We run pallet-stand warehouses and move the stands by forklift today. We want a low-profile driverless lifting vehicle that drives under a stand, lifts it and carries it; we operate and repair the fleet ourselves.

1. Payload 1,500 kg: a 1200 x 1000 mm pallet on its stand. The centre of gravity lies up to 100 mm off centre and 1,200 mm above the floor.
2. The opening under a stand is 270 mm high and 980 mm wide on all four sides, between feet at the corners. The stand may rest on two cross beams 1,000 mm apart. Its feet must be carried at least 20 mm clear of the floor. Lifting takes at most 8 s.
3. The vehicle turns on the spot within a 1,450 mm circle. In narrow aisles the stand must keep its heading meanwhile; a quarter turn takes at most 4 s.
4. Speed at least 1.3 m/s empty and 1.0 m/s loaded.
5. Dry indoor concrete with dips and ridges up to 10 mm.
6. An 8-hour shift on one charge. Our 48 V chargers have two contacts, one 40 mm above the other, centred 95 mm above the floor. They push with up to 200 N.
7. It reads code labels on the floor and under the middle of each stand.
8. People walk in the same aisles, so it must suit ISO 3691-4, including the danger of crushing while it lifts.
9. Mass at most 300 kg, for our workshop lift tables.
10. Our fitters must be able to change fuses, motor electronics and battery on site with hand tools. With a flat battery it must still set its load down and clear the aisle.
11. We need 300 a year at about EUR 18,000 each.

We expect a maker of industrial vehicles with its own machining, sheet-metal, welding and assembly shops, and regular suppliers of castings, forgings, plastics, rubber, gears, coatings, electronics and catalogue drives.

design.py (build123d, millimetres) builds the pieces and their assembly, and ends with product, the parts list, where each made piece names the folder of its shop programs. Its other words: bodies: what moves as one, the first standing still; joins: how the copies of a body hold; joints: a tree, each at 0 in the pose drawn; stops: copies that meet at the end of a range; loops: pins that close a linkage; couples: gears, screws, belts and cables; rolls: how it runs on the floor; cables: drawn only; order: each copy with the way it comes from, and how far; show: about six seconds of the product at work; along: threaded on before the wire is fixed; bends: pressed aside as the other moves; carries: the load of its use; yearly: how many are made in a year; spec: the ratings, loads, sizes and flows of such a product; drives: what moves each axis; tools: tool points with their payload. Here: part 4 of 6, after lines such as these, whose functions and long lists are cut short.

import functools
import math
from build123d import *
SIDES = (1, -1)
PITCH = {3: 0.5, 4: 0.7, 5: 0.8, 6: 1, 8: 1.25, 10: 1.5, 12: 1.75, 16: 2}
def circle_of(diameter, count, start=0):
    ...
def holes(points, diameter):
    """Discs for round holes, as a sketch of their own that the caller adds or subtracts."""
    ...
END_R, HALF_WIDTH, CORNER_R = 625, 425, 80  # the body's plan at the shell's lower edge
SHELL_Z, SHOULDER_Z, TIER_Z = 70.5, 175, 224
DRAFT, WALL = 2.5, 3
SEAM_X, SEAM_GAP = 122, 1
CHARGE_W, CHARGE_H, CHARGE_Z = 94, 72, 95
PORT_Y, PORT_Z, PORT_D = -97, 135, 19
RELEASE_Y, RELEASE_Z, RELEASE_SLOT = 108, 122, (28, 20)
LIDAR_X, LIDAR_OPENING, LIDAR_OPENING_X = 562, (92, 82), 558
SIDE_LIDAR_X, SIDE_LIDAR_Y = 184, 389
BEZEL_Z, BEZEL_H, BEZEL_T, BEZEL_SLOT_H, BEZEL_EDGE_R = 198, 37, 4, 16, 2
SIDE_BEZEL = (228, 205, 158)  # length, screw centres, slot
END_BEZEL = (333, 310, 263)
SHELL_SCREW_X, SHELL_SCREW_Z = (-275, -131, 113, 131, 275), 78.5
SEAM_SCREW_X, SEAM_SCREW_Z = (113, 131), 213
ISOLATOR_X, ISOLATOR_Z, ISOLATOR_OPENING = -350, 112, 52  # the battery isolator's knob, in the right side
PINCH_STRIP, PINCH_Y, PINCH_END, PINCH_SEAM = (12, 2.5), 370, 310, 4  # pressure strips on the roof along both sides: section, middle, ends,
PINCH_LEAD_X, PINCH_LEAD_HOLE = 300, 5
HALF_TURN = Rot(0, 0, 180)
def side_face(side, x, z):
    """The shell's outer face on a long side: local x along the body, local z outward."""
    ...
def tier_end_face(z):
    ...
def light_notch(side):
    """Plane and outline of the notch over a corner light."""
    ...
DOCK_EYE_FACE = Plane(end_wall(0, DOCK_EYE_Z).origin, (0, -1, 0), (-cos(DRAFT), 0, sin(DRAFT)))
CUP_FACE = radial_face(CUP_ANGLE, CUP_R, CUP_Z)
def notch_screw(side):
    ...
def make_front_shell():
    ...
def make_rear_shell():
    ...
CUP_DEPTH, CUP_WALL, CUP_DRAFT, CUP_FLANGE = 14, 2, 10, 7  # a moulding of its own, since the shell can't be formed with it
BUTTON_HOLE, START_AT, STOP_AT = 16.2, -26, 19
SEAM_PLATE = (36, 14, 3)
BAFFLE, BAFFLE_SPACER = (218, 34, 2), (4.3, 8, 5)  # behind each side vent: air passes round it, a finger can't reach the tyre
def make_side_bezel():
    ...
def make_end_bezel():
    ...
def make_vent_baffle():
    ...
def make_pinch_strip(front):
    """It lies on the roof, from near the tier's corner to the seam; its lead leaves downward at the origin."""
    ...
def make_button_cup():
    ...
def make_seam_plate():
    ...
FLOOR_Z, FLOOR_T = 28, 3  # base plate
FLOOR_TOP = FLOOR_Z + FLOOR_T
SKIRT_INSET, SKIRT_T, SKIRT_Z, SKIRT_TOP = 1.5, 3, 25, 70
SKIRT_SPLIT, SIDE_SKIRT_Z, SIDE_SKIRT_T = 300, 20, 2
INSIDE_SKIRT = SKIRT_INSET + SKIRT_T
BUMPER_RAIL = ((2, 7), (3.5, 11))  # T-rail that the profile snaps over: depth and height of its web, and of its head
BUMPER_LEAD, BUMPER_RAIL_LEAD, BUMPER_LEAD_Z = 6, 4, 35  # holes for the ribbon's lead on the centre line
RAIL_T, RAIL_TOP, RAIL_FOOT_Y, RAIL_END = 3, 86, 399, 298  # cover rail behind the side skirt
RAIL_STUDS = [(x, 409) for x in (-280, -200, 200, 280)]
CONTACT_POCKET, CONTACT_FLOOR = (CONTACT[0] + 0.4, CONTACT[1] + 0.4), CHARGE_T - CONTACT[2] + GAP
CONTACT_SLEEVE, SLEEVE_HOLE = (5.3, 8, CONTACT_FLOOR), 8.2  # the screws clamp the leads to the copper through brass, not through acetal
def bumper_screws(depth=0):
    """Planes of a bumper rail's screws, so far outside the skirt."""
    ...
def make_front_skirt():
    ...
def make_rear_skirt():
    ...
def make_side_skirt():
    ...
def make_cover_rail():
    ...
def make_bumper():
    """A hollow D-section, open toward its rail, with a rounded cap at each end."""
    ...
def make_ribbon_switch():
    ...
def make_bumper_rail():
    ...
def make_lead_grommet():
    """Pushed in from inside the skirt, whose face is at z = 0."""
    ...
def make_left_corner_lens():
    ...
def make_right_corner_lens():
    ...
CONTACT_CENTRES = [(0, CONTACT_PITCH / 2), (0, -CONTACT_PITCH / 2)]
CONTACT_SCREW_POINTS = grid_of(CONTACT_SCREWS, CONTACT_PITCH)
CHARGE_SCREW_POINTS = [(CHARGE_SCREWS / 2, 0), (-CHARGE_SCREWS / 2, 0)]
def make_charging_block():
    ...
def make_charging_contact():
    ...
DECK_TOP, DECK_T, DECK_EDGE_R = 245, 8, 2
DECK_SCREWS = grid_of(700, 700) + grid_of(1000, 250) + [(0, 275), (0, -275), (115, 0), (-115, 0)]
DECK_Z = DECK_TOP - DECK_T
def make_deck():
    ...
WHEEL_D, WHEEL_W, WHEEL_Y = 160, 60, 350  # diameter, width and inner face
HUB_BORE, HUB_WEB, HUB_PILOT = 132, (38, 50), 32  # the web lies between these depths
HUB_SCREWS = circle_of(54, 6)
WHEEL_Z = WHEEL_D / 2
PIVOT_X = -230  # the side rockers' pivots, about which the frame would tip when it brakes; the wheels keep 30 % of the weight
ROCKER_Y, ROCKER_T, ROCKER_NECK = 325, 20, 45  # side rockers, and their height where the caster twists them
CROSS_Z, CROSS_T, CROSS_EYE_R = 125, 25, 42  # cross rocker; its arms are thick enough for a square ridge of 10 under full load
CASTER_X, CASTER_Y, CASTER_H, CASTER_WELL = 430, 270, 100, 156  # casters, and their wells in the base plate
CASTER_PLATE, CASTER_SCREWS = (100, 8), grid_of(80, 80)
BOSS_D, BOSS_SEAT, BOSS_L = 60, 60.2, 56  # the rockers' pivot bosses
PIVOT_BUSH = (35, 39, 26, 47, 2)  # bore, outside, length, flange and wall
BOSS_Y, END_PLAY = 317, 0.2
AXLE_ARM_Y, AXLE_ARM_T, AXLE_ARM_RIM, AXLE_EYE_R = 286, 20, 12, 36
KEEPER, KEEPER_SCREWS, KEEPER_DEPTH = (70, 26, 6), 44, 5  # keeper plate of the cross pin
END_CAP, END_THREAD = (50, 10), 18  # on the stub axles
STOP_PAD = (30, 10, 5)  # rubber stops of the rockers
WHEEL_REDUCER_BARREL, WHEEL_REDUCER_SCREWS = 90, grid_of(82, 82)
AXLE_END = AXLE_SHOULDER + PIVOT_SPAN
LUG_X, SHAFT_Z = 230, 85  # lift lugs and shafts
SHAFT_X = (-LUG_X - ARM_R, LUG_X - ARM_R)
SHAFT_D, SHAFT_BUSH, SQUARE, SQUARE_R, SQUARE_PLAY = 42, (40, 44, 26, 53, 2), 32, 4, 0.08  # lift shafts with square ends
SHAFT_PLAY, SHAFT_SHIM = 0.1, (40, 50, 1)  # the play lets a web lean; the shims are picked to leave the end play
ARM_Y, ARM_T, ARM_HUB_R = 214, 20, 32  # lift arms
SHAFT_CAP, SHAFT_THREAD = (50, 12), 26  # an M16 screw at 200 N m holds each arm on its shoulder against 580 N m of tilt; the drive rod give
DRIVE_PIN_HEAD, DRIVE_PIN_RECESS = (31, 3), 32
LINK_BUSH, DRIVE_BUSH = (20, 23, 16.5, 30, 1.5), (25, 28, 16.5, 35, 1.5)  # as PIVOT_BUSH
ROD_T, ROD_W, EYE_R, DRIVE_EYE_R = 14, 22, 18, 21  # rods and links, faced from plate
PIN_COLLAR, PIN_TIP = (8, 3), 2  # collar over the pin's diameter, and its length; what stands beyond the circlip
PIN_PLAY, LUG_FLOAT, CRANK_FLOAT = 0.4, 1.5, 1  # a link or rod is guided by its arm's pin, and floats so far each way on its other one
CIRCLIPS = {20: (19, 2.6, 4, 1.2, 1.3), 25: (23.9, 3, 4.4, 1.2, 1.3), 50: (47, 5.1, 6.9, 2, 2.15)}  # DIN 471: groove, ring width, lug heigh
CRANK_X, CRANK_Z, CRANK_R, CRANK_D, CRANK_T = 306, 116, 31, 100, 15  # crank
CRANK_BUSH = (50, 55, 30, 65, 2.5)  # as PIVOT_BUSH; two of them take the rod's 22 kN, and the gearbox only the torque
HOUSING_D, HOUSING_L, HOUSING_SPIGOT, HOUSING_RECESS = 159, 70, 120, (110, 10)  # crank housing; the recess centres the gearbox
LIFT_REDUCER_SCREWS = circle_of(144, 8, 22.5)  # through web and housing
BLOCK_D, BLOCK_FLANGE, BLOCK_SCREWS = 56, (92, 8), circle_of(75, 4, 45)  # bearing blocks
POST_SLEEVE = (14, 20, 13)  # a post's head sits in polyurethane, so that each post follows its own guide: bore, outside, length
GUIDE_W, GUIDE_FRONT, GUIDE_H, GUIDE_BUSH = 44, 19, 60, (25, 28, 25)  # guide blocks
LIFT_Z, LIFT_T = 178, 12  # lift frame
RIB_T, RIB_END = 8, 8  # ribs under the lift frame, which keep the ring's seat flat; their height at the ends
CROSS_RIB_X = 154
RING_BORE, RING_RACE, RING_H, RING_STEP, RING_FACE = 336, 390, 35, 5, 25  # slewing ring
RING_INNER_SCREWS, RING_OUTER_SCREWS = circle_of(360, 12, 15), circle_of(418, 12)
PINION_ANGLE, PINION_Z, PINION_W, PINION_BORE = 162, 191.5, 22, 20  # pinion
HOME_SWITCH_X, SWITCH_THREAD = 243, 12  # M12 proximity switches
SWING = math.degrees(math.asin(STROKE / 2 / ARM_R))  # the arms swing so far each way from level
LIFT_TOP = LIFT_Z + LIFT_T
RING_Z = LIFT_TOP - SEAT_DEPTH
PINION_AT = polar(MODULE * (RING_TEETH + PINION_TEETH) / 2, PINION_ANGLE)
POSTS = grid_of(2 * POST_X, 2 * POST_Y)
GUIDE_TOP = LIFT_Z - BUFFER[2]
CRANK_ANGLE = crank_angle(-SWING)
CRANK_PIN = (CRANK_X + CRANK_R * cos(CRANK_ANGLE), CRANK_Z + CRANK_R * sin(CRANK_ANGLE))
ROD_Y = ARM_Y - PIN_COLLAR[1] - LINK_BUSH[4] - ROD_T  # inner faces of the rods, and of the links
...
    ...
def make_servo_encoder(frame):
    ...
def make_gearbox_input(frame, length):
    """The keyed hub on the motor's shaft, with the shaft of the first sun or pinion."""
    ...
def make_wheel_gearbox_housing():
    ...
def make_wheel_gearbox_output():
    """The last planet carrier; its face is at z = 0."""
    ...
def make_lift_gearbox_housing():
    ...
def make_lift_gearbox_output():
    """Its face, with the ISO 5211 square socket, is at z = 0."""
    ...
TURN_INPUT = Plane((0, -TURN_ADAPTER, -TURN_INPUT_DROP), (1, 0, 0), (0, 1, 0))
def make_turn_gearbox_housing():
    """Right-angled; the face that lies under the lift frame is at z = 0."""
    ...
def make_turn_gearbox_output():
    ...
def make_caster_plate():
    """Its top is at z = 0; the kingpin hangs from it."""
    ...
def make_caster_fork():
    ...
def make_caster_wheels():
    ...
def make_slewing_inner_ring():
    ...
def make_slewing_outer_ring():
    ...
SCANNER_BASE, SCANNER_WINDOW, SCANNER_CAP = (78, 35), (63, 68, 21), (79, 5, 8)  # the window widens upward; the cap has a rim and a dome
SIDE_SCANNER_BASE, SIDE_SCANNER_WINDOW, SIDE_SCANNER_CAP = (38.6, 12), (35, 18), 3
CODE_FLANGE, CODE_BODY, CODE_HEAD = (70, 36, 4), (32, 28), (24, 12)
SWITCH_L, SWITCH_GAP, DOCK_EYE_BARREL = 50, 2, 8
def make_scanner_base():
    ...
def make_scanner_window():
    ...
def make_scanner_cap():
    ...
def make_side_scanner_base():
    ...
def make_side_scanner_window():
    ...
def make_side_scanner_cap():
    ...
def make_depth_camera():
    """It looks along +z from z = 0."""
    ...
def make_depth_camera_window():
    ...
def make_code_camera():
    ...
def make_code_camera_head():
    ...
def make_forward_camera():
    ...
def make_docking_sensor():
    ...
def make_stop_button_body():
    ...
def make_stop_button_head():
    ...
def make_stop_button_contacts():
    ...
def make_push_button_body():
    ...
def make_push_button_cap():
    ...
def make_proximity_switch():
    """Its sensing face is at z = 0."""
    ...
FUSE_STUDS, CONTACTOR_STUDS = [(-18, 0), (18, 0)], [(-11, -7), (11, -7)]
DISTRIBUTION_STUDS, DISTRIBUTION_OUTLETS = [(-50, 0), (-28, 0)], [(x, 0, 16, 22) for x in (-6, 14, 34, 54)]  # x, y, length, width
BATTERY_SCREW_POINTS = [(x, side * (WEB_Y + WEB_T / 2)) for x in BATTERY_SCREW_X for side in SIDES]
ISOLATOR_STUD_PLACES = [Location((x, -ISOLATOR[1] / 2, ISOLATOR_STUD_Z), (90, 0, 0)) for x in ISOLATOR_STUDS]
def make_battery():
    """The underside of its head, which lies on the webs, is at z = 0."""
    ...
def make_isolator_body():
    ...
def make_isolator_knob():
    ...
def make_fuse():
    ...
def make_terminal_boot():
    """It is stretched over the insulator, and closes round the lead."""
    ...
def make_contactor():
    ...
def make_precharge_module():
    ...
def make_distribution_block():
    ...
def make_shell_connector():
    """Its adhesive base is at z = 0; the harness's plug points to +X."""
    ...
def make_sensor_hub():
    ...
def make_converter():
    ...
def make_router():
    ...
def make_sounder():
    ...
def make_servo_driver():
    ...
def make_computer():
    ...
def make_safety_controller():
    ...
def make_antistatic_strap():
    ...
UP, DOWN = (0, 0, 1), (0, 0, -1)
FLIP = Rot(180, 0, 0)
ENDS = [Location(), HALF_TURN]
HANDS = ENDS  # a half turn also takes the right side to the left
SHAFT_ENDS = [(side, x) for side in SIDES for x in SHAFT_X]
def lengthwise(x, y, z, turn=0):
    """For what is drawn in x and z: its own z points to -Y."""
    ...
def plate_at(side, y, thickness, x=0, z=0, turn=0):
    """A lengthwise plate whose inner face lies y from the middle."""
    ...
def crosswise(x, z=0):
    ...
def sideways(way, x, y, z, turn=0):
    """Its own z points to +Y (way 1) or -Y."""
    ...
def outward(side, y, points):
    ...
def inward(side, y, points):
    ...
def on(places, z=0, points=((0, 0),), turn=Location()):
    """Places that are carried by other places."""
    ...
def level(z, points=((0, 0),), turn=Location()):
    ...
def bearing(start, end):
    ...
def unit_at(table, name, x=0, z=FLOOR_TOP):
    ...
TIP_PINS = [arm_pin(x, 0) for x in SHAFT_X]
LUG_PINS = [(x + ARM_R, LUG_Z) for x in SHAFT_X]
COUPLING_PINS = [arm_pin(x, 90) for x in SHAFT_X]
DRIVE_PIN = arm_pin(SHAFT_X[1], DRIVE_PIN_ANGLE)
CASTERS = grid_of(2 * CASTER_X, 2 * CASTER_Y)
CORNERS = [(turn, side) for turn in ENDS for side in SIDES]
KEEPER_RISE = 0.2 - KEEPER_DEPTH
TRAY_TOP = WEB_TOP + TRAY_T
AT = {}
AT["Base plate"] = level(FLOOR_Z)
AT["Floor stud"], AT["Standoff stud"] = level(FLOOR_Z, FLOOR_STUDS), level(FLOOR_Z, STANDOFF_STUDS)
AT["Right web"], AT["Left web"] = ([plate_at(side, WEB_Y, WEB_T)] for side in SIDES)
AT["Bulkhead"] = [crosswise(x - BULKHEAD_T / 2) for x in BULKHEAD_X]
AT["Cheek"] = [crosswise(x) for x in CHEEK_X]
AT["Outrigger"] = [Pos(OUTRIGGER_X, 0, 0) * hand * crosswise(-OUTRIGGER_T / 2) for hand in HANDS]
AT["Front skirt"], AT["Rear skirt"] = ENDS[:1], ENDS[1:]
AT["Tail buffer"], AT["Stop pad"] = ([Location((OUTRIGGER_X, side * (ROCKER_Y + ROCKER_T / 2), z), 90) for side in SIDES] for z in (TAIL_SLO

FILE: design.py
AT["Stop pad"] += level(CROSS_STOP_Z - STOP_PAD[2], [(CASTER_X, side * (WEB_Y + WEB_T / 2)) for side in SIDES])
AT["Bulkhead edging"] = on(AT["Bulkhead"], 0, [(side * BULKHEAD_WINDOW[0], 0) for side in SIDES])
AT["Cheek edging"] = on(AT["Cheek"], 0, [(side * CHEEK_WINDOW[0], 0) for side in SIDES])
AT["Arch edging"], AT["Round edging"] = AT["Right web"] + AT["Left web"], AT["Left web"]
AT["Camera pane"] = level(FLOOR_TOP)
AT["Camera tube"] = on(AT["Camera pane"], CAMERA_PANE[1])

# Running gear.
AT["Rocker axle"] = [lengthwise(0, 0, 0)]
AT["Axle arm"] = [plate_at(side, AXLE_ARM_Y, AXLE_ARM_T) for side in SIDES]
AT["Stub axle"] = [sideways(side, PIVOT_X, 0, WHEEL_Z) for side in SIDES]
AT["Cross pin"] = [crosswise(CROSS_PIN[0], CROSS_Z)]
AT["Keeper plate"] = [crosswise(CHEEK_X[1] + CHEEK_T, CROSS_Z + PIVOT_BUSH[0] / 2 + KEEPER_RISE)]
AT["Keeper screw"] = on(AT["Keeper plate"], KEEPER[2], keeper_points(0, -KEEPER_RISE, 0))
AT["Side rocker"] = [plate_at(side, ROCKER_Y, ROCKER_T) for side in SIDES]
AT["Cross rocker"] = [crosswise(CASTER_X - CROSS_T / 2)]
AT["Pivot boss"] = [sideways(side, PIVOT_X, side * BOSS_Y, WHEEL_Z) for side in SIDES] + [crosswise(CASTER_X - BOSS_L / 2, CROSS_Z)]
AT["Pivot bush"] = [boss * end for boss in AT["Pivot boss"] for end in (FLIP, Pos(0, 0, BOSS_L))]
AT["Caster pad"] = [Location((x, y, CASTER_H), 180 * (y < 0)) for x, y in CASTERS]
AT["Caster plate"] = AT["Caster fork"] = level(CASTER_H, CASTERS)
AT["Caster wheels"] = [lengthwise(x + CASTER_TRAIL, y, CASTER_D / 2) for x, y in CASTERS]
AT["Caster screw"] = on(AT["Caster plate"], -CASTER_PLATE[1], CASTER_SCREWS, FLIP)
AT["Axle end cap"] = [sideways(side, PIVOT_X, side * AXLE_END, WHEEL_Z) for side in SIDES]
AT["Axle end screw"] = on(AT["Axle end cap"], END_CAP[1])
AT["Wheel hub"] = AT["Tyre"] = [sideways(side, 0, side * WHEEL_Y, WHEEL_Z) for side in SIDES]
AT["Wheel screw"] = on(AT["Wheel hub"], HUB_WEB[1], HUB_SCREWS)
AT["Wheel gearbox output"] = on(AT["Wheel hub"], HUB_WEB[0])
AT["Wheel gearbox housing"] = AT["Wheel gearbox input"] = on(AT["Wheel gearbox output"], -WHEEL_OUTPUT_Z)
AT["Wheel gearbox screw"] = on(AT["Wheel gearbox housing"], WHEEL_ADAPTER, WHEEL_REDUCER_SCREWS, FLIP)

# Lift.
AT["Lift shaft"] = [lengthwise(x, 0, SHAFT_Z, -SWING) for x in SHAFT_X]
AT["Bearing block"] = [sideways(side, x, side * BLOCK_Y, SHAFT_Z) for side, x in SHAFT_ENDS]
AT["Bearing block screw"] = on(AT["Bearing block"], BLOCK_FLANGE[1], BLOCK_SCREWS)
AT["Shaft bush"] = on(AT["Bearing block"], BLOCK_L)
AT["Shaft shim"] = on(AT["Shaft bush"], SHAFT_BUSH[4] + END_PLAY)

AT["Lift arm"] = [plate_at(side, ARM_Y, ARM_T, x, SHAFT_Z, -SWING) for side, x in SHAFT_ENDS]
AT["Drive arm"] = [AT["Lift arm"].pop(1)]
AT["Shaft end cap"] = [sideways(side, x, side * (ARM_Y + ARM_T), SHAFT_Z) for side, x in SHAFT_ENDS]
AT["Shaft end screw"] = on(AT["Shaft end cap"], SHAFT_CAP[1])
AT["Arm pin"] = [p for side in SIDES for p in outward(side, ARM_Y + ARM_T, TIP_PINS)]
AT["Lug pin"] = [p for side in SIDES for p in outward(side, ARM_Y + ARM_T, LUG_PINS)]
AT["Coupling pin"] = [p for side in SIDES for p in inward(side, ARM_Y, COUPLING_PINS)]
AT["Drive pin"] = inward(1, ARM_Y + ARM_T - DRIVE_PIN_HEAD[1], [DRIVE_PIN])
AT["Drive pin circlip"] = on(AT["Drive pin"], DRIVE_PIN_GROOVE + 0.1)
AT["Drive pin bush"], AT["Crank pin bush"] = (inward(1, DRIVE_ROD_Y, [pin]) for pin in (DRIVE_PIN, CRANK_PIN))
for pin, slack in (("Arm", 0), ("Lug", LUG_FLOAT), ("Coupling", 0)):
    AT[f"{pin} pin bush"] = on(AT[f"{pin} pin"], PIN_COLLAR[1] + LINK_BUSH[4], turn=FLIP)
    AT[f"{pin} pin circlip"] = on(AT[f"{pin} pin"], PIN_GROOVE + slack + 0.1)
AT["Coupling rod"] = [plate_at(side, ROD_Y, ROD_T, *COUPLING_PINS[0]) for side in SIDES]
AT["Lift link"] = [plate_at(side, LINK_Y, ROD_T, *tip, bearing(tip, lug)) for side in SIDES for tip, lug in zip(TIP_PINS, LUG_PINS)]
AT["Drive rod"] = [plate_at(1, DRIVE_ROD_Y, ROD_T, *DRIVE_PIN, bearing(DRIVE_PIN, CRANK_PIN))]
AT["Crank housing"] = [sideways(1, CRANK_X, HOUSING_Y, CRANK_Z)]
AT["Crank bush"] = on(AT["Crank housing"], HOUSING_NOSE) + on(AT["Crank housing"], HOUSING_FLOOR, turn=FLIP)
AT["Crank"] = [sideways(1, CRANK_X, CRANK_Y, CRANK_Z, CRANK_ANGLE)]
AT["Crank circlip"] = on(AT["Crank"], CRANK_GROOVE)
AT["Lift gearbox output"] = on(AT["Crank"], CRANK_SHOULDER)
AT["Crank pin washer"] = on(AT["Crank"], CRANK_T + CRANK_PIN_L, [(CRANK_R, 0)])
AT["Crank pin screw"] = on(AT["Crank pin washer"], CRANK_WASHER[2])
AT["Lift gearbox housing"] = AT["Lift gearbox input"] = on(AT["Crank housing"], -HOUSING_L - LIFT_GEARBOX_L)
AT["Lift gearbox screw"] = on(AT["Crank housing"], WEB_T - LAND, LIFT_REDUCER_SCREWS)
AT["Guide block"] = [Location((x, y, GUIDE_TOP), 180 * (y < 0)) for x, y in POSTS]
AT["Guide bush"] = [block * Pos(0, 0, z) for block in AT["Guide block"] for z in (-GUIDE_BUSH[2], -GUIDE_H)]
AT["Guide screw"] = [block * sideways(1, x, GUIDE_BACK + WEB_T, z) for block in AT["Guide block"] for x, z in GUIDE_SCREW_POINTS]
AT["Buffer ring"] = level(GUIDE_TOP, POSTS)
AT["Guide post"] = AT["Post sleeve"] = level(POST_Z, POSTS)
AT["Collar buffer"] = on(AT["Guide post"], -POST_L)
AT["Post washer"] = on(AT["Guide post"], POST_SLEEVE[2])
AT["Post nut"] = on(AT["Post washer"], LARGE_WASHER[2])
AT["Lift frame"] = level(LIFT_Z)
AT["Side rib"] = [plate_at(side, ARM_Y, RIB_T, 0, LIFT_Z) for side in SIDES]
AT["Cross rib"] = [crosswise(way * CROSS_RIB_X - RIB_T / 2, LIFT_Z) for way in SIDES]
AT["Lift lug"] = [plate_at(side, ARM_Y, ARM_T, *lug) for side in SIDES for lug in LUG_PINS]
AT["Lift proximity switch"] = outward(-1, ARM_Y - SWITCH_GAP, LIFT_SWITCHES[:1]) + outward(-1, ARM_Y - PIN_END - SWITCH_GAP, LIFT_SWITCHES[1:])
AT["Lift switch nut"] = inward(-1, WEB_Y, LIFT_SWITCHES) + outward(-1, WEB_OUT, LIFT_SWITCHES)

# Turntable and deck.
AT["Slewing ring inner"] = AT["Slewing ring gear"] = level(RING_Z)
AT["Slewing ring screw"] = level(RING_Z + RING_H - RING_STEP - RING_COUNTERBORE[1], RING_INNER_SCREWS)
AT["Turn gearbox housing"] = level(LIFT_Z, [PINION_AT])
AT["Turn gearbox input"] = on(AT["Turn gearbox housing"], turn=TURN_INPUT.location)
AT["Turn gearbox output"] = on(AT["Turn gearbox housing"], turn=Rot(0, 0, PINION_ANGLE))
AT["Turn gearbox screw"] = level(LIFT_TOP, TURN_SCREW_POINTS)
AT["Pinion"] = on(AT["Turn gearbox output"], PINION_Z - LIFT_Z)
AT["Pinion key"] = [AT["Turn gearbox output"][0] * Plane((PINION_BORE / 2 - SHAFT_KEYWAY, 0, KEY_Z), UP, (1, 0, 0)).location]
AT["Pinion washer"] = on(AT["Turn gearbox output"], TURN_SHAFT_TOP)
AT["Pinion screw"] = on(AT["Pinion washer"], LARGE_WASHER[2])
AT["Pinion guard"] = level(LIFT_TOP, [PINION_AT], Rot(0, 0, PINION_ANGLE + 180))
AT["Home proximity switch"] = level(CARRIER_Z - SWITCH_GAP, [(HOME_SWITCH_X, 0)])
AT["Home switch nut"] = level(LIFT_TOP, [(HOME_SWITCH_X, 0)]) + level(LIFT_Z, [(HOME_SWITCH_X, 0)], FLIP)
AT["Deck carrier"] = level(CARRIER_Z)
AT["Carrier screw"] = level(DECK_Z, RING_OUTER_SCREWS)
AT["Deck"] = level(DECK_Z)
AT["Deck screw"] = level(DECK_TOP, DECK_SCREWS)

# Motors.
SERVOS = {"Wheel": WHEEL_SERVO, "Lift": LIFT_SERVO, "Turn": TURN_SERVO}
for axis, (frame, length) in SERVOS.items():
    AT[f"{axis} motor rotor"] = AT[f"{axis} gearbox input"]
    AT[f"{axis} motor stator"] = on(AT[f"{axis} motor rotor"], turn=Rot(0, 0, 90 * (axis == "Turn")))  # the turn motor's glands stand one over the other, clear of the guide block
    AT[f"{axis} motor brake"] = on(AT[f"{axis} motor stator"], -length)
    AT[f"{axis} motor encoder"] = on(AT[f"{axis} motor brake"], -BRAKE_L)
    AT[f"{axis} motor screw"] = on(AT[f"{axis} motor stator"], -SERVO_FLANGE, servo_screws(frame), FLIP)

# Sensors and their brackets.
AT["Nose bracket"] = ENDS
AT["Nose bracket nut"] = on(ENDS, FLOOR_TOP + STAND_T, NOSE_STUDS)
AT["Laser scanner base"] = on(ENDS, LIDAR_Z, [(-LIDAR_X, 0)])
AT["Laser scanner window"] = on(AT["Laser scanner base"], SCANNER_BASE[1])
AT["Laser scanner cap"] = on(AT["Laser scanner window"], SCANNER_WINDOW[2])
AT["Scanner screw"] = on(AT["Laser scanner base"], -LIDAR_RISE - STAND_T, LIDAR_SCREWS, FLIP)
AT["Levelling screw"] = on(AT["Laser scanner base"], -JACK_L, LIDAR_JACKS, FLIP)
AT["Charging block"] = [Plane((-NOSE_X, 0, CHARGE_Z), (0, -1, 0), (-1, 0, 0)).location]
AT["Nose stay"] = on(AT["Charging block"], -STAND_T, CHARGE_SCREW_POINTS, FLIP)
AT["Stay screw"] = on(AT["Nose stay"], NOSE_STAY[2] + BULKHEAD_T)
AT["Charging contact"] = on(AT["Charging block"], CONTACT_FLOOR, CONTACT_CENTRES)
AT["Contact sleeve"] = on(AT["Charging block"], 0, CONTACT_SCREW_POINTS)
AT["Contact washer"] = on(AT["Contact sleeve"], turn=FLIP)
AT["Contact screw"] = on(AT["Contact washer"], CONTACT_WASHER[2])
AT["Port bracket"] = level(0, [(0, PORT_Y), (0, RELEASE_Y)])
AT["Port bracket nut"] = level(FLOOR_TOP + STAND_T, PORT_FEET)
PORT_FACES = [Plane((-PORT_X, y, z), (0, -1, 0), (-1, 0, 0)).location for y, z in ((PORT_Y, PORT_Z), (RELEASE_Y, RELEASE_Z))]
AT["Forward camera"], AT["Brake release body"], AT["Brake release button"] = PORT_FACES[:1], PORT_FACES[1:], PORT_FACES[1:]
AT["Port nut"] = on(PORT_FACES, -STAND_T, turn=FLIP)
AT["Scanner mast"] = [Pos(SIDE_LIDAR_X, 0, 0) * hand for hand in HANDS]
AT["Mast nut"] = on(AT["Scanner mast"], FLOOR_TOP + STAND_T, MAST_STUDS)
AT["Side scanner base"] = on(AT["Scanner mast"], SIDE_LIDAR_Z, [(0, SIDE_LIDAR_Y)])
AT["Side scanner window"] = on(AT["Side scanner base"], SIDE_SCANNER_BASE[1])
AT["Side scanner cap"] = on(AT["Side scanner window"], SIDE_SCANNER_WINDOW[1])
AT["Side scanner screw"] = on(AT["Side scanner base"], -STAND_T, SIDE_LIDAR_SCREWS, FLIP)
AT["Camera bridge"] = level(0)
AT["Bridge screw"] = on([turn * crosswise(BRIDGE_X + BULKHEAD_T) for turn in ENDS], 0, BRIDGE_SCREWS)
AT["Bridge nut"] = on(AT["Bridge screw"], -BULKHEAD_T - BRACKET_T, turn=FLIP)
AT["Code camera"] = level(BRIDGE_TOP) + level(BRIDGE_TOP - BRACKET_T, turn=Rot(0, 0, 90) * FLIP)
AT["Code camera head"] = on(AT["Code camera"], CODE_BODY[1])
AT["Code camera screw"] = on(AT["Code camera"], CODE_FLANGE[2], circle_of(CODE_CAMERA_SCREWS, 2))
AT["Code camera nut"] = on(AT["Code camera screw"], -CODE_FLANGE[2] - BRACKET_T, turn=FLIP)
AT["Right corner bracket"] = AT["Left corner bracket"] = ENDS
AT["Depth camera"] = AT["Depth camera window"] = [turn * depth_camera_plane(side).location * Rot(0, 0, 180 * (side > 0)) for turn, side in CORNERS]
AT["Depth camera screw"] = on(AT["Depth camera"], -DEPTH_CAMERA[2] - BRACKET_T, [(0, way * DEPTH_CAMERA_SCREWS / 2) for way in SIDES], FLIP)
AT["Corner standoff"] = [p for turn, side in CORNERS for p in on([turn], FLOOR_TOP, light_board_posts(-1, side))]
AT["Light standoff"] = on(AT["Corner standoff"], LONG_STANDOFF[2] + BRACKET_T)
AT["Light board"] = [turn * light_board_plane(-1, side, CORNER_Z + BRACKET_T + LIGHT_BOARD_RISE).location for turn, side in CORNERS]
AT["Light board screw"] = on(AT["Light standoff"], LIGHT_BOARD_RISE + BOARD_T)

# Electrics.
AT["Battery"] = level(BATTERY_SEAT)
AT["Battery screw"] = level(BATTERY_SEAT + BATTERY_FOOT, BATTERY_SCREW_POINTS)
AT["Isolator bracket"] = level(0, [(ISOLATOR_X, 0)])
AT["Isolator bracket nut"] = on(AT["Isolator bracket"], FLOOR_TOP + STAND_T, ISOLATOR_FEET)
AT["Isolator body"] = AT["Isolator knob"] = outward(1, ISOLATOR_Y, [(ISOLATOR_X, ISOLATOR_Z)])
AT["Isolator screw"] = on(AT["Isolator body"], EAR_T, ear_points(0, 0, 0, ISOLATOR))
AT.update({name: unit_at(FLOOR_UNITS, name) for name in FLOOR_UNITS})
AT["Floor unit nut"] = level(FLOOR_TOP + EAR_T, UNIT_FEET)
STUDS = {"Main fuse": FUSE_STUDS, "Charge fuse": FUSE_STUDS, "Main contactor": CONTACTOR_STUDS, "Charge contactor": CONTACTOR_STUDS, "Distribution block": DISTRIBUTION_STUDS}
BOOTS = {name: on(AT[name], FLOOR_UNITS[name][3][2], studs) for name, studs in STUDS.items()}
BOOTS["Isolator body"] = [AT["Isolator body"][0] * place for place in ISOLATOR_STUD_PLACES]
AT["Terminal boot"] = [boot for boots in BOOTS.values() for boot in boots]
AT["Driver tray"] = level(FLOOR_TOP, [(DRIVER_TRAY_AT[0], side * DRIVER_TRAY_AT[1]) for side in SIDES])
AT["Driver tray nut"] = on(AT["Driver tray"], DRIVER_TRAY_T, DRIVER_TRAY_STUDS)
AT["Servo driver"] = on(AT["Driver tray"], DRIVER_TRAY_T, [(0, way * DRIVER_PITCH / 2) for way in SIDES])
AT["Driver screw"] = on(AT["Driver tray"], DRIVER_TRAY_T + EAR_T, DRIVER_EARS)
AT["Top tray"] = level(WEB_TOP, [(TOP_TRAY_X, 0)])
AT["Top tray screw"] = on(AT["Top tray"], TRAY_T, TOP_TRAY_SCREWS)
AT.update({name: unit_at(TRAY_UNITS, name, TOP_TRAY_X, TRAY_TOP) for name in TRAY_UNITS})
AT["Tray unit screw"] = on(AT["Top tray"], TRAY_T + EAR_T, TRAY_EARS)
AT["Interface board"] = level(TRAY_TOP + INTERFACE_RISE, [(TOP_TRAY_X, 0)], Rot(0, 0, 90))
AT["Board standoff"] = on(AT["Interface board"], -INTERFACE_RISE, INTERFACE_SCREWS)
AT["Board screw"] = on(AT["Interface board"], BOARD_T, INTERFACE_SCREWS)
AT["Antistatic strap"] = level(FLOOR_Z, [STRAP_AT])
AT["Strap washer"] = on(AT["Antistatic strap"], -STRAP[1], turn=FLIP)
AT["Strap screw"] = on(AT["Strap washer"], STRAP_WASHER[2])
AT["Strap nut"] = level(FLOOR_TOP, [STRAP_AT])
AT["Long clip standoff"], AT["Short clip standoff"] = level(FLOOR_TOP, WHEEL_CLIPS), level(FLOOR_TOP, LIFT_CLIPS)
AT["Wheel cable clip"] = on(AT["Long clip standoff"], LONG_STANDOFF[2], turn=HALF_TURN)
AT["Turn cable clip"], AT["Switch cable clip"] = (on([standoff], SHORT_STANDOFF[2]) for standoff in AT["Short clip standoff"])
AT["Encoder cable clip"] = on(AT["Wheel cable clip"] + AT["Turn cable clip"], 2 * CLIP_T, turn=HALF_TURN)
AT["Clip screw"] = on(AT["Encoder cable clip"] + AT["Switch cable clip"], 2 * CLIP_T)

# Covers.
AT["Cover rail"] = HANDS
AT["Rail nut"] = on(HANDS, FLOOR_TOP + RAIL_T, RAIL_STUDS)
AT["Side skirt"] = [side_face(side, 0, (SIDE_SKIRT_Z + SKIRT_TOP) / 2).offset(-WALL).location for side in SIDES]
AT["Bumper"] = AT["Ribbon switch"] = AT["Bumper rail"] = ENDS
AT["Bumper screw"] = [turn * face.location for turn in ENDS for face in bumper_screws(BUMPER_RAIL[1][0])]
AT["Lead grommet"] = [turn * Plane.YZ.shift_origin((0, 0, BUMPER_LEAD_Z)).offset(INSIDE_SKIRT - END_R).location for turn in ENDS]
AT["Left corner lens"], AT["Right corner lens"] = ([turn * light_notch(side)[0].location for turn in ENDS] for side in SIDES)
AT["Front shell"], AT["Rear shell"] = ENDS[:1], ENDS[1:]
AT["Shell connector"] = on(ENDS, TIER_Z - WALL, [SHELL_PLUG_AT])
AT["Shell screw"] = [side_face(side, x, SHELL_SCREW_Z).location for side in SIDES for x in SHELL_SCREW_X]
AT["Notch screw"] = [turn * notch_screw(side).location for turn, side in CORNERS]
AT["Seam plate"] = [side_face(side, SEAM_X, SEAM_SCREW_Z).offset(-WALL - SEAM_PLATE[2]).location for side in SIDES]
AT["Seam screw"] = [side_face(side, x, SEAM_SCREW_Z).location for x in SEAM_SCREW_X for side in SIDES]
AT["Side bezel"] = [side_face(side, 0, BEZEL_Z).location for side in SIDES]
AT["End bezel"] = [turn * tier_end_face(BEZEL_Z).location for turn in ENDS]
AT["Baffle screw"], AT["Bezel screw"] = on(AT["Side bezel"], BEZEL_T, circle_of(SIDE_BEZEL[1], 2)), on(AT["End bezel"], BEZEL_T, circle_of(END_BEZEL[1], 2))
AT["Baffle spacer"] = on(AT["Baffle screw"], -BEZEL_T - WALL, turn=FLIP)
AT["Vent baffle"] = on(AT["Side bezel"], -WALL - BAFFLE_SPACER[2], turn=FLIP)
AT["Baffle nut"], AT["Bezel nut"] = on(AT["Baffle spacer"], BAFFLE_SPACER[2] + BAFFLE[2]), on(AT["Bezel screw"], -BEZEL_T - WALL, turn=FLIP)
AT["Front pinch strip"], AT["Rear pinch strip"] = (on([turn], TIER_Z, [(-PINCH_LEAD_X, side * PINCH_Y) for side in SIDES]) for turn in ENDS)
AT["Docking sensor"] = [DOCK_EYE_FACE.location]
AT["Docking sensor nut"] = on(AT["Docking sensor"], -WALL - 0.05, turn=FLIP)
AT["Button cup"] = [turn * CUP_FACE.location for turn in ENDS]
AT["Emergency stop body"] = AT["Emergency stop head"] = AT["Emergency stop contacts"] = on(AT["Button cup"], -CUP_DEPTH, [(STOP_AT, 0)])
AT["Start button body"] = AT["Start button"] = on(AT["Button cup"], -CUP_DEPTH, [(START_AT, 0)])
AT["Button nut"] = on([p for pair in zip(AT["Emergency stop body"], AT["Start button"]) for p in pair], -CUP_WALL, turn=FLIP)

SCREWS = {
    "Keeper screw": ("ISO4762", 8, 16),
    "Caster screw": ("ISO4762", 8, 20),
    "Axle end screw": ("ISO4762", 10, 25),
    "Wheel screw": ("ISO4762", 8, 25),
    "Wheel gearbox screw": ("ISO4762", 8, 30),
    "Wheel motor screw": ("ISO4762", 6, 20),
    "Lift motor screw": ("ISO4762", 6, 20),
    "Turn motor screw": ("ISO4762", 5, 20),
    "Bearing block screw": ("ISO7380", 8, 16),
    "Shaft end screw": ("ISO4762", 16, 35),
    "Crank pin screw": ("ISO4762", 8, 12),
    "Lift gearbox screw": ("ISO4762", 8, 100),
    "Guide screw": ("ISO7380", 8, 20),
    "Slewing ring screw": ("ISO4762", 8, 30),
    "Turn gearbox screw": ("ISO10642", 5, 25),
    "Pinion screw": ("ISO7380", 8, 16),
    "Carrier screw": ("ISO10642", 8, 30),
    "Deck screw": ("ISO10642", 6, 16),
    "Scanner screw": ("ISO4762", 5, 12),
    "Levelling screw": ("ISO4026", 5, JACK_L),
    "Stay screw": ("ISO4762", 5, 14),
    "Contact screw": ("ISO4762", 5, 16),
    "Side scanner screw": ("ISO4762", 3, 10),
    "Bridge screw": ("ISO4762", 4, 16),
    "Code camera screw": ("ISO4762", 4, 14),
    "Depth camera screw": ("ISO4762", 3, 8),
    "Light board screw": ("ISO4762", 4, 6),
    "Battery screw": ("ISO4762", 5, 12),
    "Isolator screw": ("ISO4762", 4, 8),
    "Driver screw": ("ISO4762", 4, 8),
    "Top tray screw": ("ISO4762", 5, 12),
    "Tray unit screw": ("ISO4762", 4, 8),
    "Board screw": ("ISO4762", 3, 6),
    "Strap screw": ("ISO7380", 4, 14),
    "Clip screw": ("ISO7380", 4, 10),
    "Bumper screw": ("ISO10642", 3, 8),
    "Shell screw": ("ISO7380", 3, 6),
    "Notch screw": ("ISO7380", 3, 6),
    "Seam screw": ("ISO7380", 3, 6),
    "Bezel screw": ("ISO7380", 4, 14),
    "Baffle screw": ("ISO7380", 4, 20),
}
# Screws are set with medium thread lock, but for those that have a lock nut, and those in plastics, which thread lock would crack.
NUTTED = ("Bridge screw", "Code camera screw", "Strap screw", "Bezel screw", "Baffle screw")
PATCHED = ("Shell screw", "Notch screw", "Seam screw", "Side scanner screw", "Levelling screw", "Tray unit screw", "Clip screw", "Isolator screw")
LOCK_NUTS = [f"{name} nut" for name in ("Floor unit", "Driver tray", "Rail", "Nose bracket", "Port bracket", "Isolator bracket", "Mast", "Bridge", "Code camera", "Strap", "Bezel", "Baffle")]


def placed(piece, name):
    return [place * piece for place in AT[name]]


if __name__ == "__main__":
    assembly = Compound(children=[
        *placed(make_base_plate(), "Base plate"),  # Base plate
        *placed(make_pin(*FLOOR_STUD), "Floor stud"),  # Floor stud
        *placed(make_pin(*STANDOFF_STUD), "Standoff stud"),  # Standoff stud
        *placed(make_right_web(), "Right web"),  # Right web
        *placed(make_left_web(), "Left web"),  # Left web
        *placed(make_bulkhead(), "Bulkhead"),  # Bulkhead
        *placed(make_cheek(), "Cheek"),  # Cheek
        *placed(make_outrigger(), "Outrigger"),  # Outrigger
        *placed(make_front_skirt(), "Front skirt"),  # Front skirt
        *placed(make_rear_skirt(), "Rear skirt"),  # Rear skirt
        *placed(make_stop_pad(), "Stop pad"),  # Stop pad
        *placed(make_tail_buffer(), "Tail buffer"),  # Tail buffer
        *placed(make_edging(window(0, *BULKHEAD_WINDOW[1:]), BULKHEAD_T), "Bulkhead edging"),  # Bulkhead edging
        *placed(make_edging(window(0, *CHEEK_WINDOW[1:]), CHEEK_T), "Cheek edging"),  # Cheek edging
        *placed(make_edging(motor_arch(), WEB_T), "Arch edging"),  # Arch edging
        *placed(make_edging(holes([(CRANK_X, CRANK_Z)], HOUSING_SPIGOT), WEB_T), "Round edging"),  # Round edging
        *placed(make_camera_pane(), "Camera pane"),  # Camera pane
        *placed(make_camera_tube(), "Camera tube"),  # Camera tube
        *placed(make_rocker_axle(), "Rocker axle"),  # Rocker axle
        *placed(make_axle_arm(), "Axle arm"),  # Axle arm
        *placed(make_stub_axle(), "Stub axle"),  # Stub axle
        *placed(make_cross_pin(), "Cross pin"),  # Cross pin
        *placed(make_keeper_plate(), "Keeper plate"),  # Keeper plate
        *placed(make_screw(*SCREWS["Keeper screw"]), "Keeper screw"),  # Keeper screw
        *placed(make_side_rocker(), "Side rocker"),  # Side rocker
        *placed(make_cross_rocker(), "Cross rocker"),  # Cross rocker
        *placed(make_pivot_boss(), "Pivot boss"),  # Pivot boss
        *placed(make_flanged_bush(*PIVOT_BUSH), "Pivot bush"),  # Pivot bush
        *placed(make_caster_pad(), "Caster pad"),  # Caster pad
        *placed(make_caster_plate(), "Caster plate"),  # Caster plate
        *placed(make_caster_fork(), "Caster fork"),  # Caster fork
        *placed(make_caster_wheels(), "Caster wheels"),  # Caster wheels
        *placed(make_screw(*SCREWS["Caster screw"]), "Caster screw"),  # Caster screw
        *placed(make_end_cap(), "Axle end cap"),  # Axle end cap
        *placed(make_screw(*SCREWS["Axle end screw"]), "Axle end screw"),  # Axle end screw
        *placed(make_wheel_hub(), "Wheel hub"),  # Wheel hub
        *placed(make_tyre(), "Tyre"),  # Tyre

        *placed(make_screw(*SCREWS["Wheel screw"]), "Wheel screw"),  # Wheel screw
        *placed(make_wheel_gearbox_output(), "Wheel gearbox output"),  # Wheel gearbox output
        *placed(make_wheel_gearbox_housing(), "Wheel gearbox housing"),  # Wheel gearbox housing
        *placed(make_gearbox_input(WHEEL_SERVO[0], WHEEL_OUTPUT_Z - CARRIER_L + SUN_L), "Wheel gearbox input"),  # Wheel gearbox input
        *placed(make_screw(*SCREWS["Wheel gearbox screw"]), "Wheel gearbox screw"),  # Wheel gearbox screw
        *placed(make_lift_shaft(), "Lift shaft"),  # Lift shaft
        *placed(make_bearing_block(), "Bearing block"),  # Bearing block
        *placed(make_screw(*SCREWS["Bearing block screw"]), "Bearing block screw"),  # Bearing block screw
        *placed(make_flanged_bush(*SHAFT_BUSH), "Shaft bush"),  # Shaft bush
        *placed(make_washer(*SHAFT_SHIM), "Shaft shim"),  # Shaft shim
        *placed(make_lift_arm(), "Lift arm"),  # Lift arm
        *placed(make_drive_arm(), "Drive arm"),  # Drive arm
        *placed(make_shaft_end_cap(), "Shaft end cap"),  # Shaft end cap
        *placed(make_screw(*SCREWS["Shaft end screw"]), "Shaft end screw"),  # Shaft end screw
        *placed(make_link_pin(), "Arm pin"),  # Arm pin
        *placed(make_lug_pin(), "Lug pin"),  # Lug pin
        *placed(make_link_pin(), "Coupling pin"),  # Coupling pin
        *placed(make_drive_pin(), "Drive pin"),  # Drive pin
        *placed(make_flanged_bush(*LINK_BUSH), "Arm pin bush"),  # Arm pin bush
        *placed(make_circlip(LINK_BUSH[0]), "Arm pin circlip"),  # Arm pin circlip
        *placed(make_flanged_bush(*LINK_BUSH), "Lug pin bush"),  # Lug pin bush
        *placed(make_circlip(LINK_BUSH[0]), "Lug pin circlip"),  # Lug pin circlip
        *placed(make_flanged_bush(*LINK_BUSH), "Coupling pin bush"),  # Coupling pin bush
        *placed(make_circlip(LINK_BUSH[0]), "Coupling pin circlip"),  # Coupling pin circlip
        *placed(make_flanged_bush(*DRIVE_BUSH), "Drive pin bush"),  # Drive pin bush
        *placed(make_circlip(DRIVE_BUSH[0]), "Drive pin circlip"),  # Drive pin circlip
        *placed(make_coupling_rod(), "Coupling rod"),  # Coupling rod
        *placed(make_lift_link(), "Lift link"),  # Lift link
        *placed(make_drive_rod(), "Drive rod"),  # Drive rod
        *placed(make_crank_housing(), "Crank housing"),  # Crank housing
        *placed(make_flanged_bush(*CRANK_BUSH), "Crank bush"),  # Crank bush
        *placed(make_crank(), "Crank"),  # Crank
        *placed(make_circlip(CRANK_BUSH[0]), "Crank circlip"),  # Crank circlip
        *placed(make_lift_gearbox_output(), "Lift gearbox output"),  # Lift gearbox output
        *placed(make_flanged_bush(*DRIVE_BUSH), "Crank pin bush"),  # Crank pin bush
        *placed(make_washer(*CRANK_WASHER), "Crank pin washer"),  # Crank pin washer
        *placed(make_screw(*SCREWS["Crank pin screw"]), "Crank pin screw"),  # Crank pin screw
        *placed(make_lift_gearbox_housing(), "Lift gearbox housing"),  # Lift gearbox housing
        *placed(make_gearbox_input(LIFT_SERVO[0], LIFT_OUTPUT_Z - LIFT_OUTPUT[1] + SUN_L), "Lift gearbox input"),  # Lift gearbox input
        *placed(make_screw(*SCREWS["Lift gearbox screw"]), "Lift gearbox screw"),  # Lift gearbox screw
        *placed(make_guide_block(), "Guide block"),  # Guide block
        *placed(make_guide_bush(), "Guide bush"),  # Guide bush
        *placed(make_screw(*SCREWS["Guide screw"]), "Guide screw"),  # Guide screw
        *placed(make_buffer_ring(), "Buffer ring"),  # Buffer ring
        *placed(make_guide_post(), "Guide post"),  # Guide post
        *placed(make_collar_buffer(), "Collar buffer"),  # Collar buffer
        *placed(make_washer(*POST_SLEEVE), "Post sleeve"),  # Post sleeve
        *placed(make_washer(*LARGE_WASHER), "Post washer"),  # Post washer
        *placed(make_nut(*POST_NUT), "Post nut"),  # Post nut
        *placed(make_lift_frame(), "Lift frame"),  # Lift frame
        *placed(make_side_rib(), "Side rib"),  # Side rib
        *placed(make_cross_rib(), "Cross rib"),  # Cross rib
        *placed(make_lift_lug(), "Lift lug"),  # Lift lug
        *placed(make_proximity_switch(), "Lift proximity switch"),  # Lift proximity switch
        *placed(make_nut(*SWITCH_NUT), "Lift switch nut"),  # Lift switch nut
        *placed(make_slewing_inner_ring(), "Slewing ring inner"),  # Slewing ring inner
        *placed(make_slewing_outer_ring(), "Slewing ring gear"),  # Slewing ring gear
        *placed(make_screw(*SCREWS["Slewing ring screw"]), "Slewing ring screw"),  # Slewing ring screw
        *placed(make_turn_gearbox_housing(), "Turn gearbox housing"),  # Turn gearbox housing
        *placed(make_gearbox_input(TURN_SERVO[0], TURN_ADAPTER - TURN_SHAFT_D / 2 - 1), "Turn gearbox input"),  # Turn gearbox input
        *placed(make_turn_gearbox_output(), "Turn gearbox output"),  # Turn gearbox output
        *placed(make_screw(*SCREWS["Turn gearbox screw"]), "Turn gearbox screw"),  # Turn gearbox screw
        *placed(make_pinion(), "Pinion"),  # Pinion
        *placed(make_key(), "Pinion key"),  # Pinion key
        *placed(make_washer(*LARGE_WASHER), "Pinion washer"),  # Pinion washer
        *placed(make_screw(*SCREWS["Pinion screw"]), "Pinion screw"),  # Pinion screw
        *placed(make_pinion_guard(), "Pinion guard"),  # Pinion guard
        *placed(make_proximity_switch(), "Home proximity switch"),  # Home proximity switch
        *placed(make_nut(*SWITCH_NUT), "Home switch nut"),  # Home switch nut
        *placed(make_deck_carrier(), "Deck carrier"),  # Deck carrier
        *placed(make_screw(*SCREWS["Carrier screw"]), "Carrier screw"),  # Carrier screw
        *placed(make_deck(), "Deck"),  # Deck
        *placed(make_screw(*SCREWS["Deck screw"]), "Deck screw"),  # Deck screw
        *placed(make_servo_stator(*WHEEL_SERVO), "Wheel motor stator"),  # Wheel motor stator
        *placed(make_servo_rotor(*WHEEL_SERVO), "Wheel motor rotor"),  # Wheel motor rotor
        *placed(make_servo_brake(WHEEL_SERVO[0]), "Wheel motor brake"),  # Wheel motor brake
        *placed(make_servo_encoder(WHEEL_SERVO[0]), "Wheel motor encoder"),  # Wheel motor encoder
        *placed(make_screw(*SCREWS["Wheel motor screw"]), "Wheel motor screw"),  # Wheel motor screw
        *placed(make_servo_stator(*LIFT_SERVO), "Lift motor stator"),  # Lift motor stator
        *placed(make_servo_rotor(*LIFT_SERVO), "Lift motor rotor"),  # Lift motor rotor
        *placed(make_servo_brake(LIFT_SERVO[0]), "Lift motor brake"),  # Lift motor brake
        *placed(make_servo_encoder(LIFT_SERVO[0]), "Lift motor encoder"),  # Lift motor encoder
        *placed(make_screw(*SCREWS["Lift motor screw"]), "Lift motor screw"),  # Lift motor screw
        *placed(make_servo_stator(*TURN_SERVO), "Turn motor stator"),  # Turn motor stator
        *placed(make_servo_rotor(*TURN_SERVO), "Turn motor rotor"),  # Turn motor rotor
        *placed(make_servo_brake(TURN_SERVO[0]), "Turn motor brake"),  # Turn motor brake
        *placed(make_servo_encoder(TURN_SERVO[0]), "Turn motor encoder"),  # Turn motor encoder
        *placed(make_screw(*SCREWS["Turn motor screw"]), "Turn motor screw"),  # Turn motor screw
        *placed(make_nose_bracket(), "Nose bracket"),  # Nose bracket
        *placed(make_nut(*LOCK_NUT), "Nose bracket nut"),  # Nose bracket nut
        *placed(make_scanner_base(), "Laser scanner base"),  # Laser scanner base
        *placed(make_scanner_window(), "Laser scanner window"),  # Laser scanner window
        *placed(make_scanner_cap(), "Laser scanner cap"),  # Laser scanner cap
        *placed(make_screw(*SCREWS["Scanner screw"]), "Scanner screw"),  # Scanner screw
        *placed(make_screw(*SCREWS["Levelling screw"]), "Levelling screw"),  # Levelling screw
        *placed(make_charging_block(), "Charging block"),  # Charging block
        *placed(make_standoff(*NOSE_STAY), "Nose stay"),  # Nose stay
        *placed(make_screw(*SCREWS["Stay screw"]), "Stay screw"),  # Stay screw
        *placed(make_charging_contact(), "Charging contact"),  # Charging contact
        *placed(make_washer(*CONTACT_SLEEVE), "Contact sleeve"),  # Contact sleeve
        *placed(make_washer(*CONTACT_WASHER), "Contact washer"),  # Contact washer
        *placed(make_screw(*SCREWS["Contact screw"]), "Contact screw"),  # Contact screw
        *placed(make_port_bracket(), "Port bracket"),  # Port bracket
        *placed(make_nut(*LOCK_NUT), "Port bracket nut"),  # Port bracket nut
        *placed(make_forward_camera(), "Forward camera"),  # Forward camera
        *placed(make_push_button_body(), "Brake release body"),  # Brake release body
        *placed(make_push_button_cap(), "Brake release button"),  # Brake release button
        *placed(make_nut(*BUTTON_NUT), "Port nut"),  # Port nut
        *placed(make_scanner_mast(), "Scanner mast"),  # Scanner mast
        *placed(make_nut(*LOCK_NUT), "Mast nut"),  # Mast nut
        *placed(make_side_scanner_base(), "Side scanner base"),  # Side scanner base
        *placed(make_side_scanner_window(), "Side scanner window"),  # Side scanner window
        *placed(make_side_scanner_cap(), "Side scanner cap"),  # Side scanner cap
        *placed(make_screw(*SCREWS["Side scanner screw"]), "Side scanner screw"),  # Side scanner screw
        *placed(make_camera_bridge(), "Camera bridge"),  # Camera bridge
        *placed(make_screw(*SCREWS["Bridge screw"]), "Bridge screw"),  # Bridge screw
        *placed(make_nut(*LOCK_NUT), "Bridge nut"),  # Bridge nut
        *placed(make_code_camera(), "Code camera"),  # Code camera
        *placed(make_code_camera_head(), "Code camera head"),  # Code camera head
        *placed(make_screw(*SCREWS["Code camera screw"]), "Code camera screw"),  # Code camera screw
        *placed(make_nut(*LOCK_NUT), "Code camera nut"),  # Code camera nut
        *placed(make_right_corner_bracket(), "Right corner bracket"),  # Right corner bracket
        *placed(make_left_corner_bracket(), "Left corner bracket"),  # Left corner bracket
        *placed(make_depth_camera(), "Depth camera"),  # Depth camera
        *placed(make_depth_camera_window(), "Depth camera window"),  # Depth camera window
        *placed(make_screw(*SCREWS["Depth camera screw"]), "Depth camera screw"),  # Depth camera screw
        *placed(make_standoff(*LONG_STANDOFF), "Corner standoff"),  # Corner standoff
        *placed(make_standoff(*LIGHT_STANDOFF), "Light standoff"),  # Light standoff
        *placed(make_light_board(), "Light board"),  # Light board
        *placed(make_screw(*SCREWS["Light board screw"]), "Light board screw"),  # Light board screw
        *placed(make_battery(), "Battery"),  # Battery
        *placed(make_screw(*SCREWS["Battery screw"]), "Battery screw"),  # Battery screw
        *placed(make_fuse(), "Main fuse"),  # Main fuse
        *placed(make_contactor(), "Main contactor"),  # Main contactor
        *placed(make_precharge_module(), "Precharge module"),  # Precharge module
        *placed(make_distribution_block(), "Distribution block"),  # Distribution block
        *placed(make_contactor(), "Charge contactor"),  # Charge contactor
        *placed(make_sensor_hub(), "Front hub"),  # Front hub
        *placed(make_sensor_hub(), "Rear hub"),  # Rear hub
        *placed(make_converter(), "Converter"),  # Converter
        *placed(make_router(), "Router"),  # Router
        *placed(make_fuse(), "Charge fuse"),  # Charge fuse
        *placed(make_sounder(), "Sounder"),  # Sounder
        *placed(make_nut(*LOCK_NUT), "Floor unit nut"),  # Floor unit nut
        *placed(make_isolator_bracket(), "Isolator bracket"),  # Isolator bracket
        *placed(make_nut(*LOCK_NUT), "Isolator bracket nut"),  # Isolator bracket nut
        *placed(make_isolator_body(), "Isolator body"),  # Isolator body
        *placed(make_isolator_knob(), "Isolator knob"),  # Isolator knob
        *placed(make_screw(*SCREWS["Isolator screw"]), "Isolator screw"),  # Isolator screw
        *placed(make_terminal_boot(), "Terminal boot"),  # Terminal boot
        *placed(make_driver_tray(), "Driver tray"),  # Driver tray
        *placed(make_nut(*LOCK_NUT), "Driver tray nut"),  # Driver tray nut
        *placed(make_servo_driver(), "Servo driver"),  # Servo driver
        *placed(make_screw(*SCREWS["Driver screw"]), "Driver screw"),  # Driver screw
        *placed(make_top_tray(), "Top tray"),  # Top tray
        *placed(make_screw(*SCREWS["Top tray screw"]), "Top tray screw"),  # Top tray screw
        *placed(make_computer(), "Computer"),  # Computer
        *placed(make_safety_controller(), "Safety controller"),  # Safety controller
        *placed(make_screw(*SCREWS["Tray unit screw"]), "Tray unit screw"),  # Tray unit screw
        *placed(make_interface_board(), "Interface board"),  # Interface board
        *placed(make_standoff(*BOARD_STANDOFF), "Board standoff"),  # Board standoff
        *placed(make_screw(*SCREWS["Board screw"]), "Board screw"),  # Board screw
        *placed(make_antistatic_strap(), "Antistatic strap"),  # Antistatic strap
        *placed(make_washer(*STRAP_WASHER), "Strap washer"),  # Strap washer
        *placed(make_screw(*SCREWS["Strap screw"]), "Strap screw"),  # Strap screw
        *placed(make_nut(*LOCK_NUT), "Strap nut"),  # Strap nut
        *placed(make_standoff(*LONG_STANDOFF), "Long clip standoff"),  # Long clip standoff
        *placed(make_standoff(*SHORT_STANDOFF), "Short clip standoff"),  # Short clip standoff
        *placed(make_cable_clip(CLIPS["Wheel cable clip"]), "Wheel cable clip"),  # Wheel cable clip
        *placed(make_cable_clip(CLIPS["Turn cable clip"]), "Turn cable clip"),  # Turn cable clip
        *placed(make_cable_clip(CLIPS["Switch cable clip"]), "Switch cable clip"),  # Switch cable clip
        *placed(make_cable_clip(CLIPS["Encoder cable clip"]), "Encoder cable clip"),  # Encoder cable clip
        *placed(make_screw(*SCREWS["Clip screw"]), "Clip screw"),  # Clip screw
        *placed(make_cover_rail(), "Cover rail"),  # Cover rail
        *placed(make_nut(*LOCK_NUT), "Rail nut"),  # Rail nut
        *placed(make_side_skirt(), "Side skirt"),  # Side skirt
        *placed(make_bumper_rail(), "Bumper rail"),  # Bumper rail
        *placed(make_screw(*SCREWS["Bumper screw"]), "Bumper screw"),  # Bumper screw
        *placed(make_bumper(), "Bumper"),  # Bumper
        *placed(make_ribbon_switch(), "Ribbon switch"),  # Ribbon switch
        *placed(make_lead_grommet(), "Lead grommet"),  # Lead grommet
        *placed(make_left_corner_lens(), "Left corner lens"),  # Left corner lens
        *placed(make_right_corner_lens(), "Right corner lens"),  # Right corner lens
        *placed(make_front_shell(), "Front shell"),  # Front shell
        *placed(make_rear_shell(), "Rear shell"),  # Rear shell
        *placed(make_shell_connector(), "Shell connector"),  # Shell connector
        *placed(make_screw(*SCREWS["Shell screw"]), "Shell screw"),  # Shell screw
        *placed(make_screw(*SCREWS["Notch screw"]), "Notch screw"),  # Notch screw
        *placed(make_seam_plate(), "Seam plate"),  # Seam plate
        *placed(make_screw(*SCREWS["Seam screw"]), "Seam screw"),  # Seam screw
        *placed(make_side_bezel(), "Side bezel"),  # Side bezel
        *placed(make_end_bezel(), "End bezel"),  # End bezel
        *placed(make_screw(*SCREWS["Bezel screw"]), "Bezel screw"),  # Bezel screw
        *placed(make_nut(*LOCK_NUT), "Bezel nut"),  # Bezel nut
        *placed(make_screw(*SCREWS["Baffle screw"]), "Baffle screw"),  # Baffle screw
        *placed(make_washer(*BAFFLE_SPACER), "Baffle spacer"),  # Baffle spacer
        *placed(make_vent_baffle(), "Vent baffle"),  # Vent baffle
        *placed(make_nut(*LOCK_NUT), "Baffle nut"),  # Baffle nut
        *placed(make_pinch_strip(True), "Front pinch strip"),  # Front pinch strip
        *placed(make_pinch_strip(False), "Rear pinch strip"),  # Rear pinch strip
        *placed(make_docking_sensor(), "Docking sensor"),  # Docking sensor
        *placed(make_nut(*DOCK_EYE_NUT), "Docking sensor nut"),  # Docking sensor nut
        *placed(make_button_cup(), "Button cup"),  # Button cup
        *placed(make_stop_button_body(), "Emergency stop body"),  # Emergency stop body
        *placed(make_stop_button_head(), "Emergency stop head"),  # Emergency stop head
        *placed(make_stop_button_contacts(), "Emergency stop contacts"),  # Emergency stop contacts
        *placed(make_push_button_body(), "Start button body"),  # Start button body
        *placed(make_push_button_cap(), "Start button"),  # Start button
        *placed(make_nut(*BUTTON_NUT), "Button nut"),  # Button nut
    ])


# ---------------------------------------------------------------- the product: pieces


def copies(*names, part=0, of=1):
    """The copies of these pieces, or one of their equal shares (a side, an end, a corner)."""
    return [f"{name}-{k + 1}" for name in names for k in range(len(AT[name])) if k * of // len(AT[name]) == part]


def place_of(copy):
    name, number = copy.rsplit("-", 1)
    return AT[name][int(number) - 1]


def point(vector):
    return [round(v, 4) for v in vector]


def made(folder, material, finish, **more):
    return {"folder": folder, "material": material, "finish": finish, **more}


def bought(name, material, finish, grams=None, threads=(), **more):
    return {"bought": name, "material": material, "finish": finish, **({"grams": grams} if grams else {}), **({"threads": list(threads)} if threads else {}), **more}


def tapped(d, points, top, bottom, pitch=None, male=False, plane=Plane.XY):
    return [{"male": male, "d": d, "pitch": pitch or PITCH[d], "from": point(plane.from_local_coords((x, y, top))), "to": point(plane.from_local_coords((x, y, bottom)))} for x, y in points]


def fine(d, top, bottom, male=False):
    return tapped(d, [(0, 0)], top, bottom, 1, male)


def flanged_bush(size):
    return bought("flanged composite bush {} x {} x {}, flange {}".format(*size), "mild steel strip with sintered bronze and PTFE lining", "tin-plated steel")


def circlip(d):
    groove, _, _, thickness, slot = CIRCLIPS[d]
    return bought(f"shaft circlip DIN 471 {d} x {thickness}, groove {groove} x {slot}", "spring steel", "blackened spring steel", flexible=True)


def panel_nut(d, flats, height):
    return bought(f"thin panel nut M{d}x1, hexagon {flats}, {height} thick, brass", "brass", "nickel", threads=fine(d, 0, height))


def screw(name):
    lock = "" if name in NUTTED else ", nylon patch lock" if name in PATCHED else ", thread lock"
    return {"bought": "{} M{}x{}".format(*SCREWS[name]) + lock, **({"finish": "blackened steel"} if name.split()[0] in ("Deck", "Shell", "Notch", "Seam") else {})}


def edging(thickness):
    return bought(f"rubber edge trim, U-section for {thickness} mm plate, cut to length as a cable grommet", "rubber EPDM", "black rubber")


def tapped_standoff(d, flats, length):
    return bought(f"hexagon standoff M{d} x {length}, female-female, {flats} across flats, brass", "brass", "brass",
                  threads=tapped(d, [(0, 0)], 0, TAPPED_END) + tapped(d, [(0, 0)], length, length - TAPPED_END))

def standoff(d, flats, length, stud):
    return bought(f"male-female hexagon standoff M{d} x {length:g} + {stud}, {flats} across flats, brass", "brass", "brass",
                  threads=tapped(d, [(0, 0)], -1.5 * PITCH[d], -stud, male=True) + tapped(d, [(0, 0)], length, length - STANDOFF_THREAD[d]))


def servo(axis, name, grams):
    parts = zip(("stator", "rotor", "brake", "encoder"), ("aluminium, electrical steel, copper", "steel, magnets", "steel", "PA6-GF30"), ("black paint", "bright steel", "dark grey paint", "black plastic"))
    return {f"{axis} motor {part}": bought(name, material, finish, g) for (part, material, finish), g in zip(parts, grams)}


def gearbox(axis, name, grams, housing, output):
    parts = zip(("housing", "input", "output"), ("grey paint", "bright steel", "bright steel"), (housing, (), output))
    return {f"{axis} gearbox {part}": bought(name, "alloy steel", finish, g, threads) for (part, finish, threads), g in zip(parts, grams)}


S355, ALLOY, CASE_STEEL, C45, ALUMINIUM = "structural steel S355", "alloy steel 42CrMo4", "case-hardening steel 16MnCr5", "steel C45", "aluminium 6061-T6"
MILD, SHEET_ALUMINIUM, HARD_ALUMINIUM = "mild steel S235", "aluminium 5052-H32", "aluminium 7075-T6"
SHELL_GREY, DECK_BLACK, FRAME_GREY = "#565d66 plastic", "#2e2e2e paint", "#303234 paint"
CASTER = "heavy-duty twin-wheel swivel castor, top plate 100 x 100, 100 high, 75 x 22 polyurethane, 600 kg"
SLEWING_RING = "four-point ball slewing ring bearing 336 x 456 x 35, induction-hardened outer gear module 3 x 150, sealed, static 350 kN, 20000 N m"
SCANNER = "safety laser scanner (lidar) 270 deg, 24 V 4 W, Ethernet"
SIDE_SCANNER = "obstacle lidar 24 V 1 W with a switching output for its field"
DEPTH = "stereo depth camera, USB 5 V 2 W"
CODE = "code-reading camera with light, USB 5 V 2 W"
STOP = "emergency stop button 16 mm, 30 mm low head, twist release, 2 NC"
PUSH = "panel push button 16 mm, momentary, flush, 3 A, with plug"
SAFETY_EDGE = "safety edge 15 x 18, hollow rubber profile with ribbon switch 24 V, 4-wire, cut to length with end caps"
ISOLATOR_SWITCH = "battery isolator switch 48 V 150 A, one supply stud and two load studs, shrouded knob that is drawn as a key to lock it off"
SWITCH = bought("inductive proximity switch M12x1, 4 mm, 24 V, with plug", "brass", "nickel", 25, fine(SWITCH_THREAD, 0, -SWITCH_L, True))
CONTACTOR = bought("DC contactor 48 V 100 A, coil 24 V 2 W, sealed, with mirror contact and a tab on each pole", "PA6-GF30", "black plastic", 300)
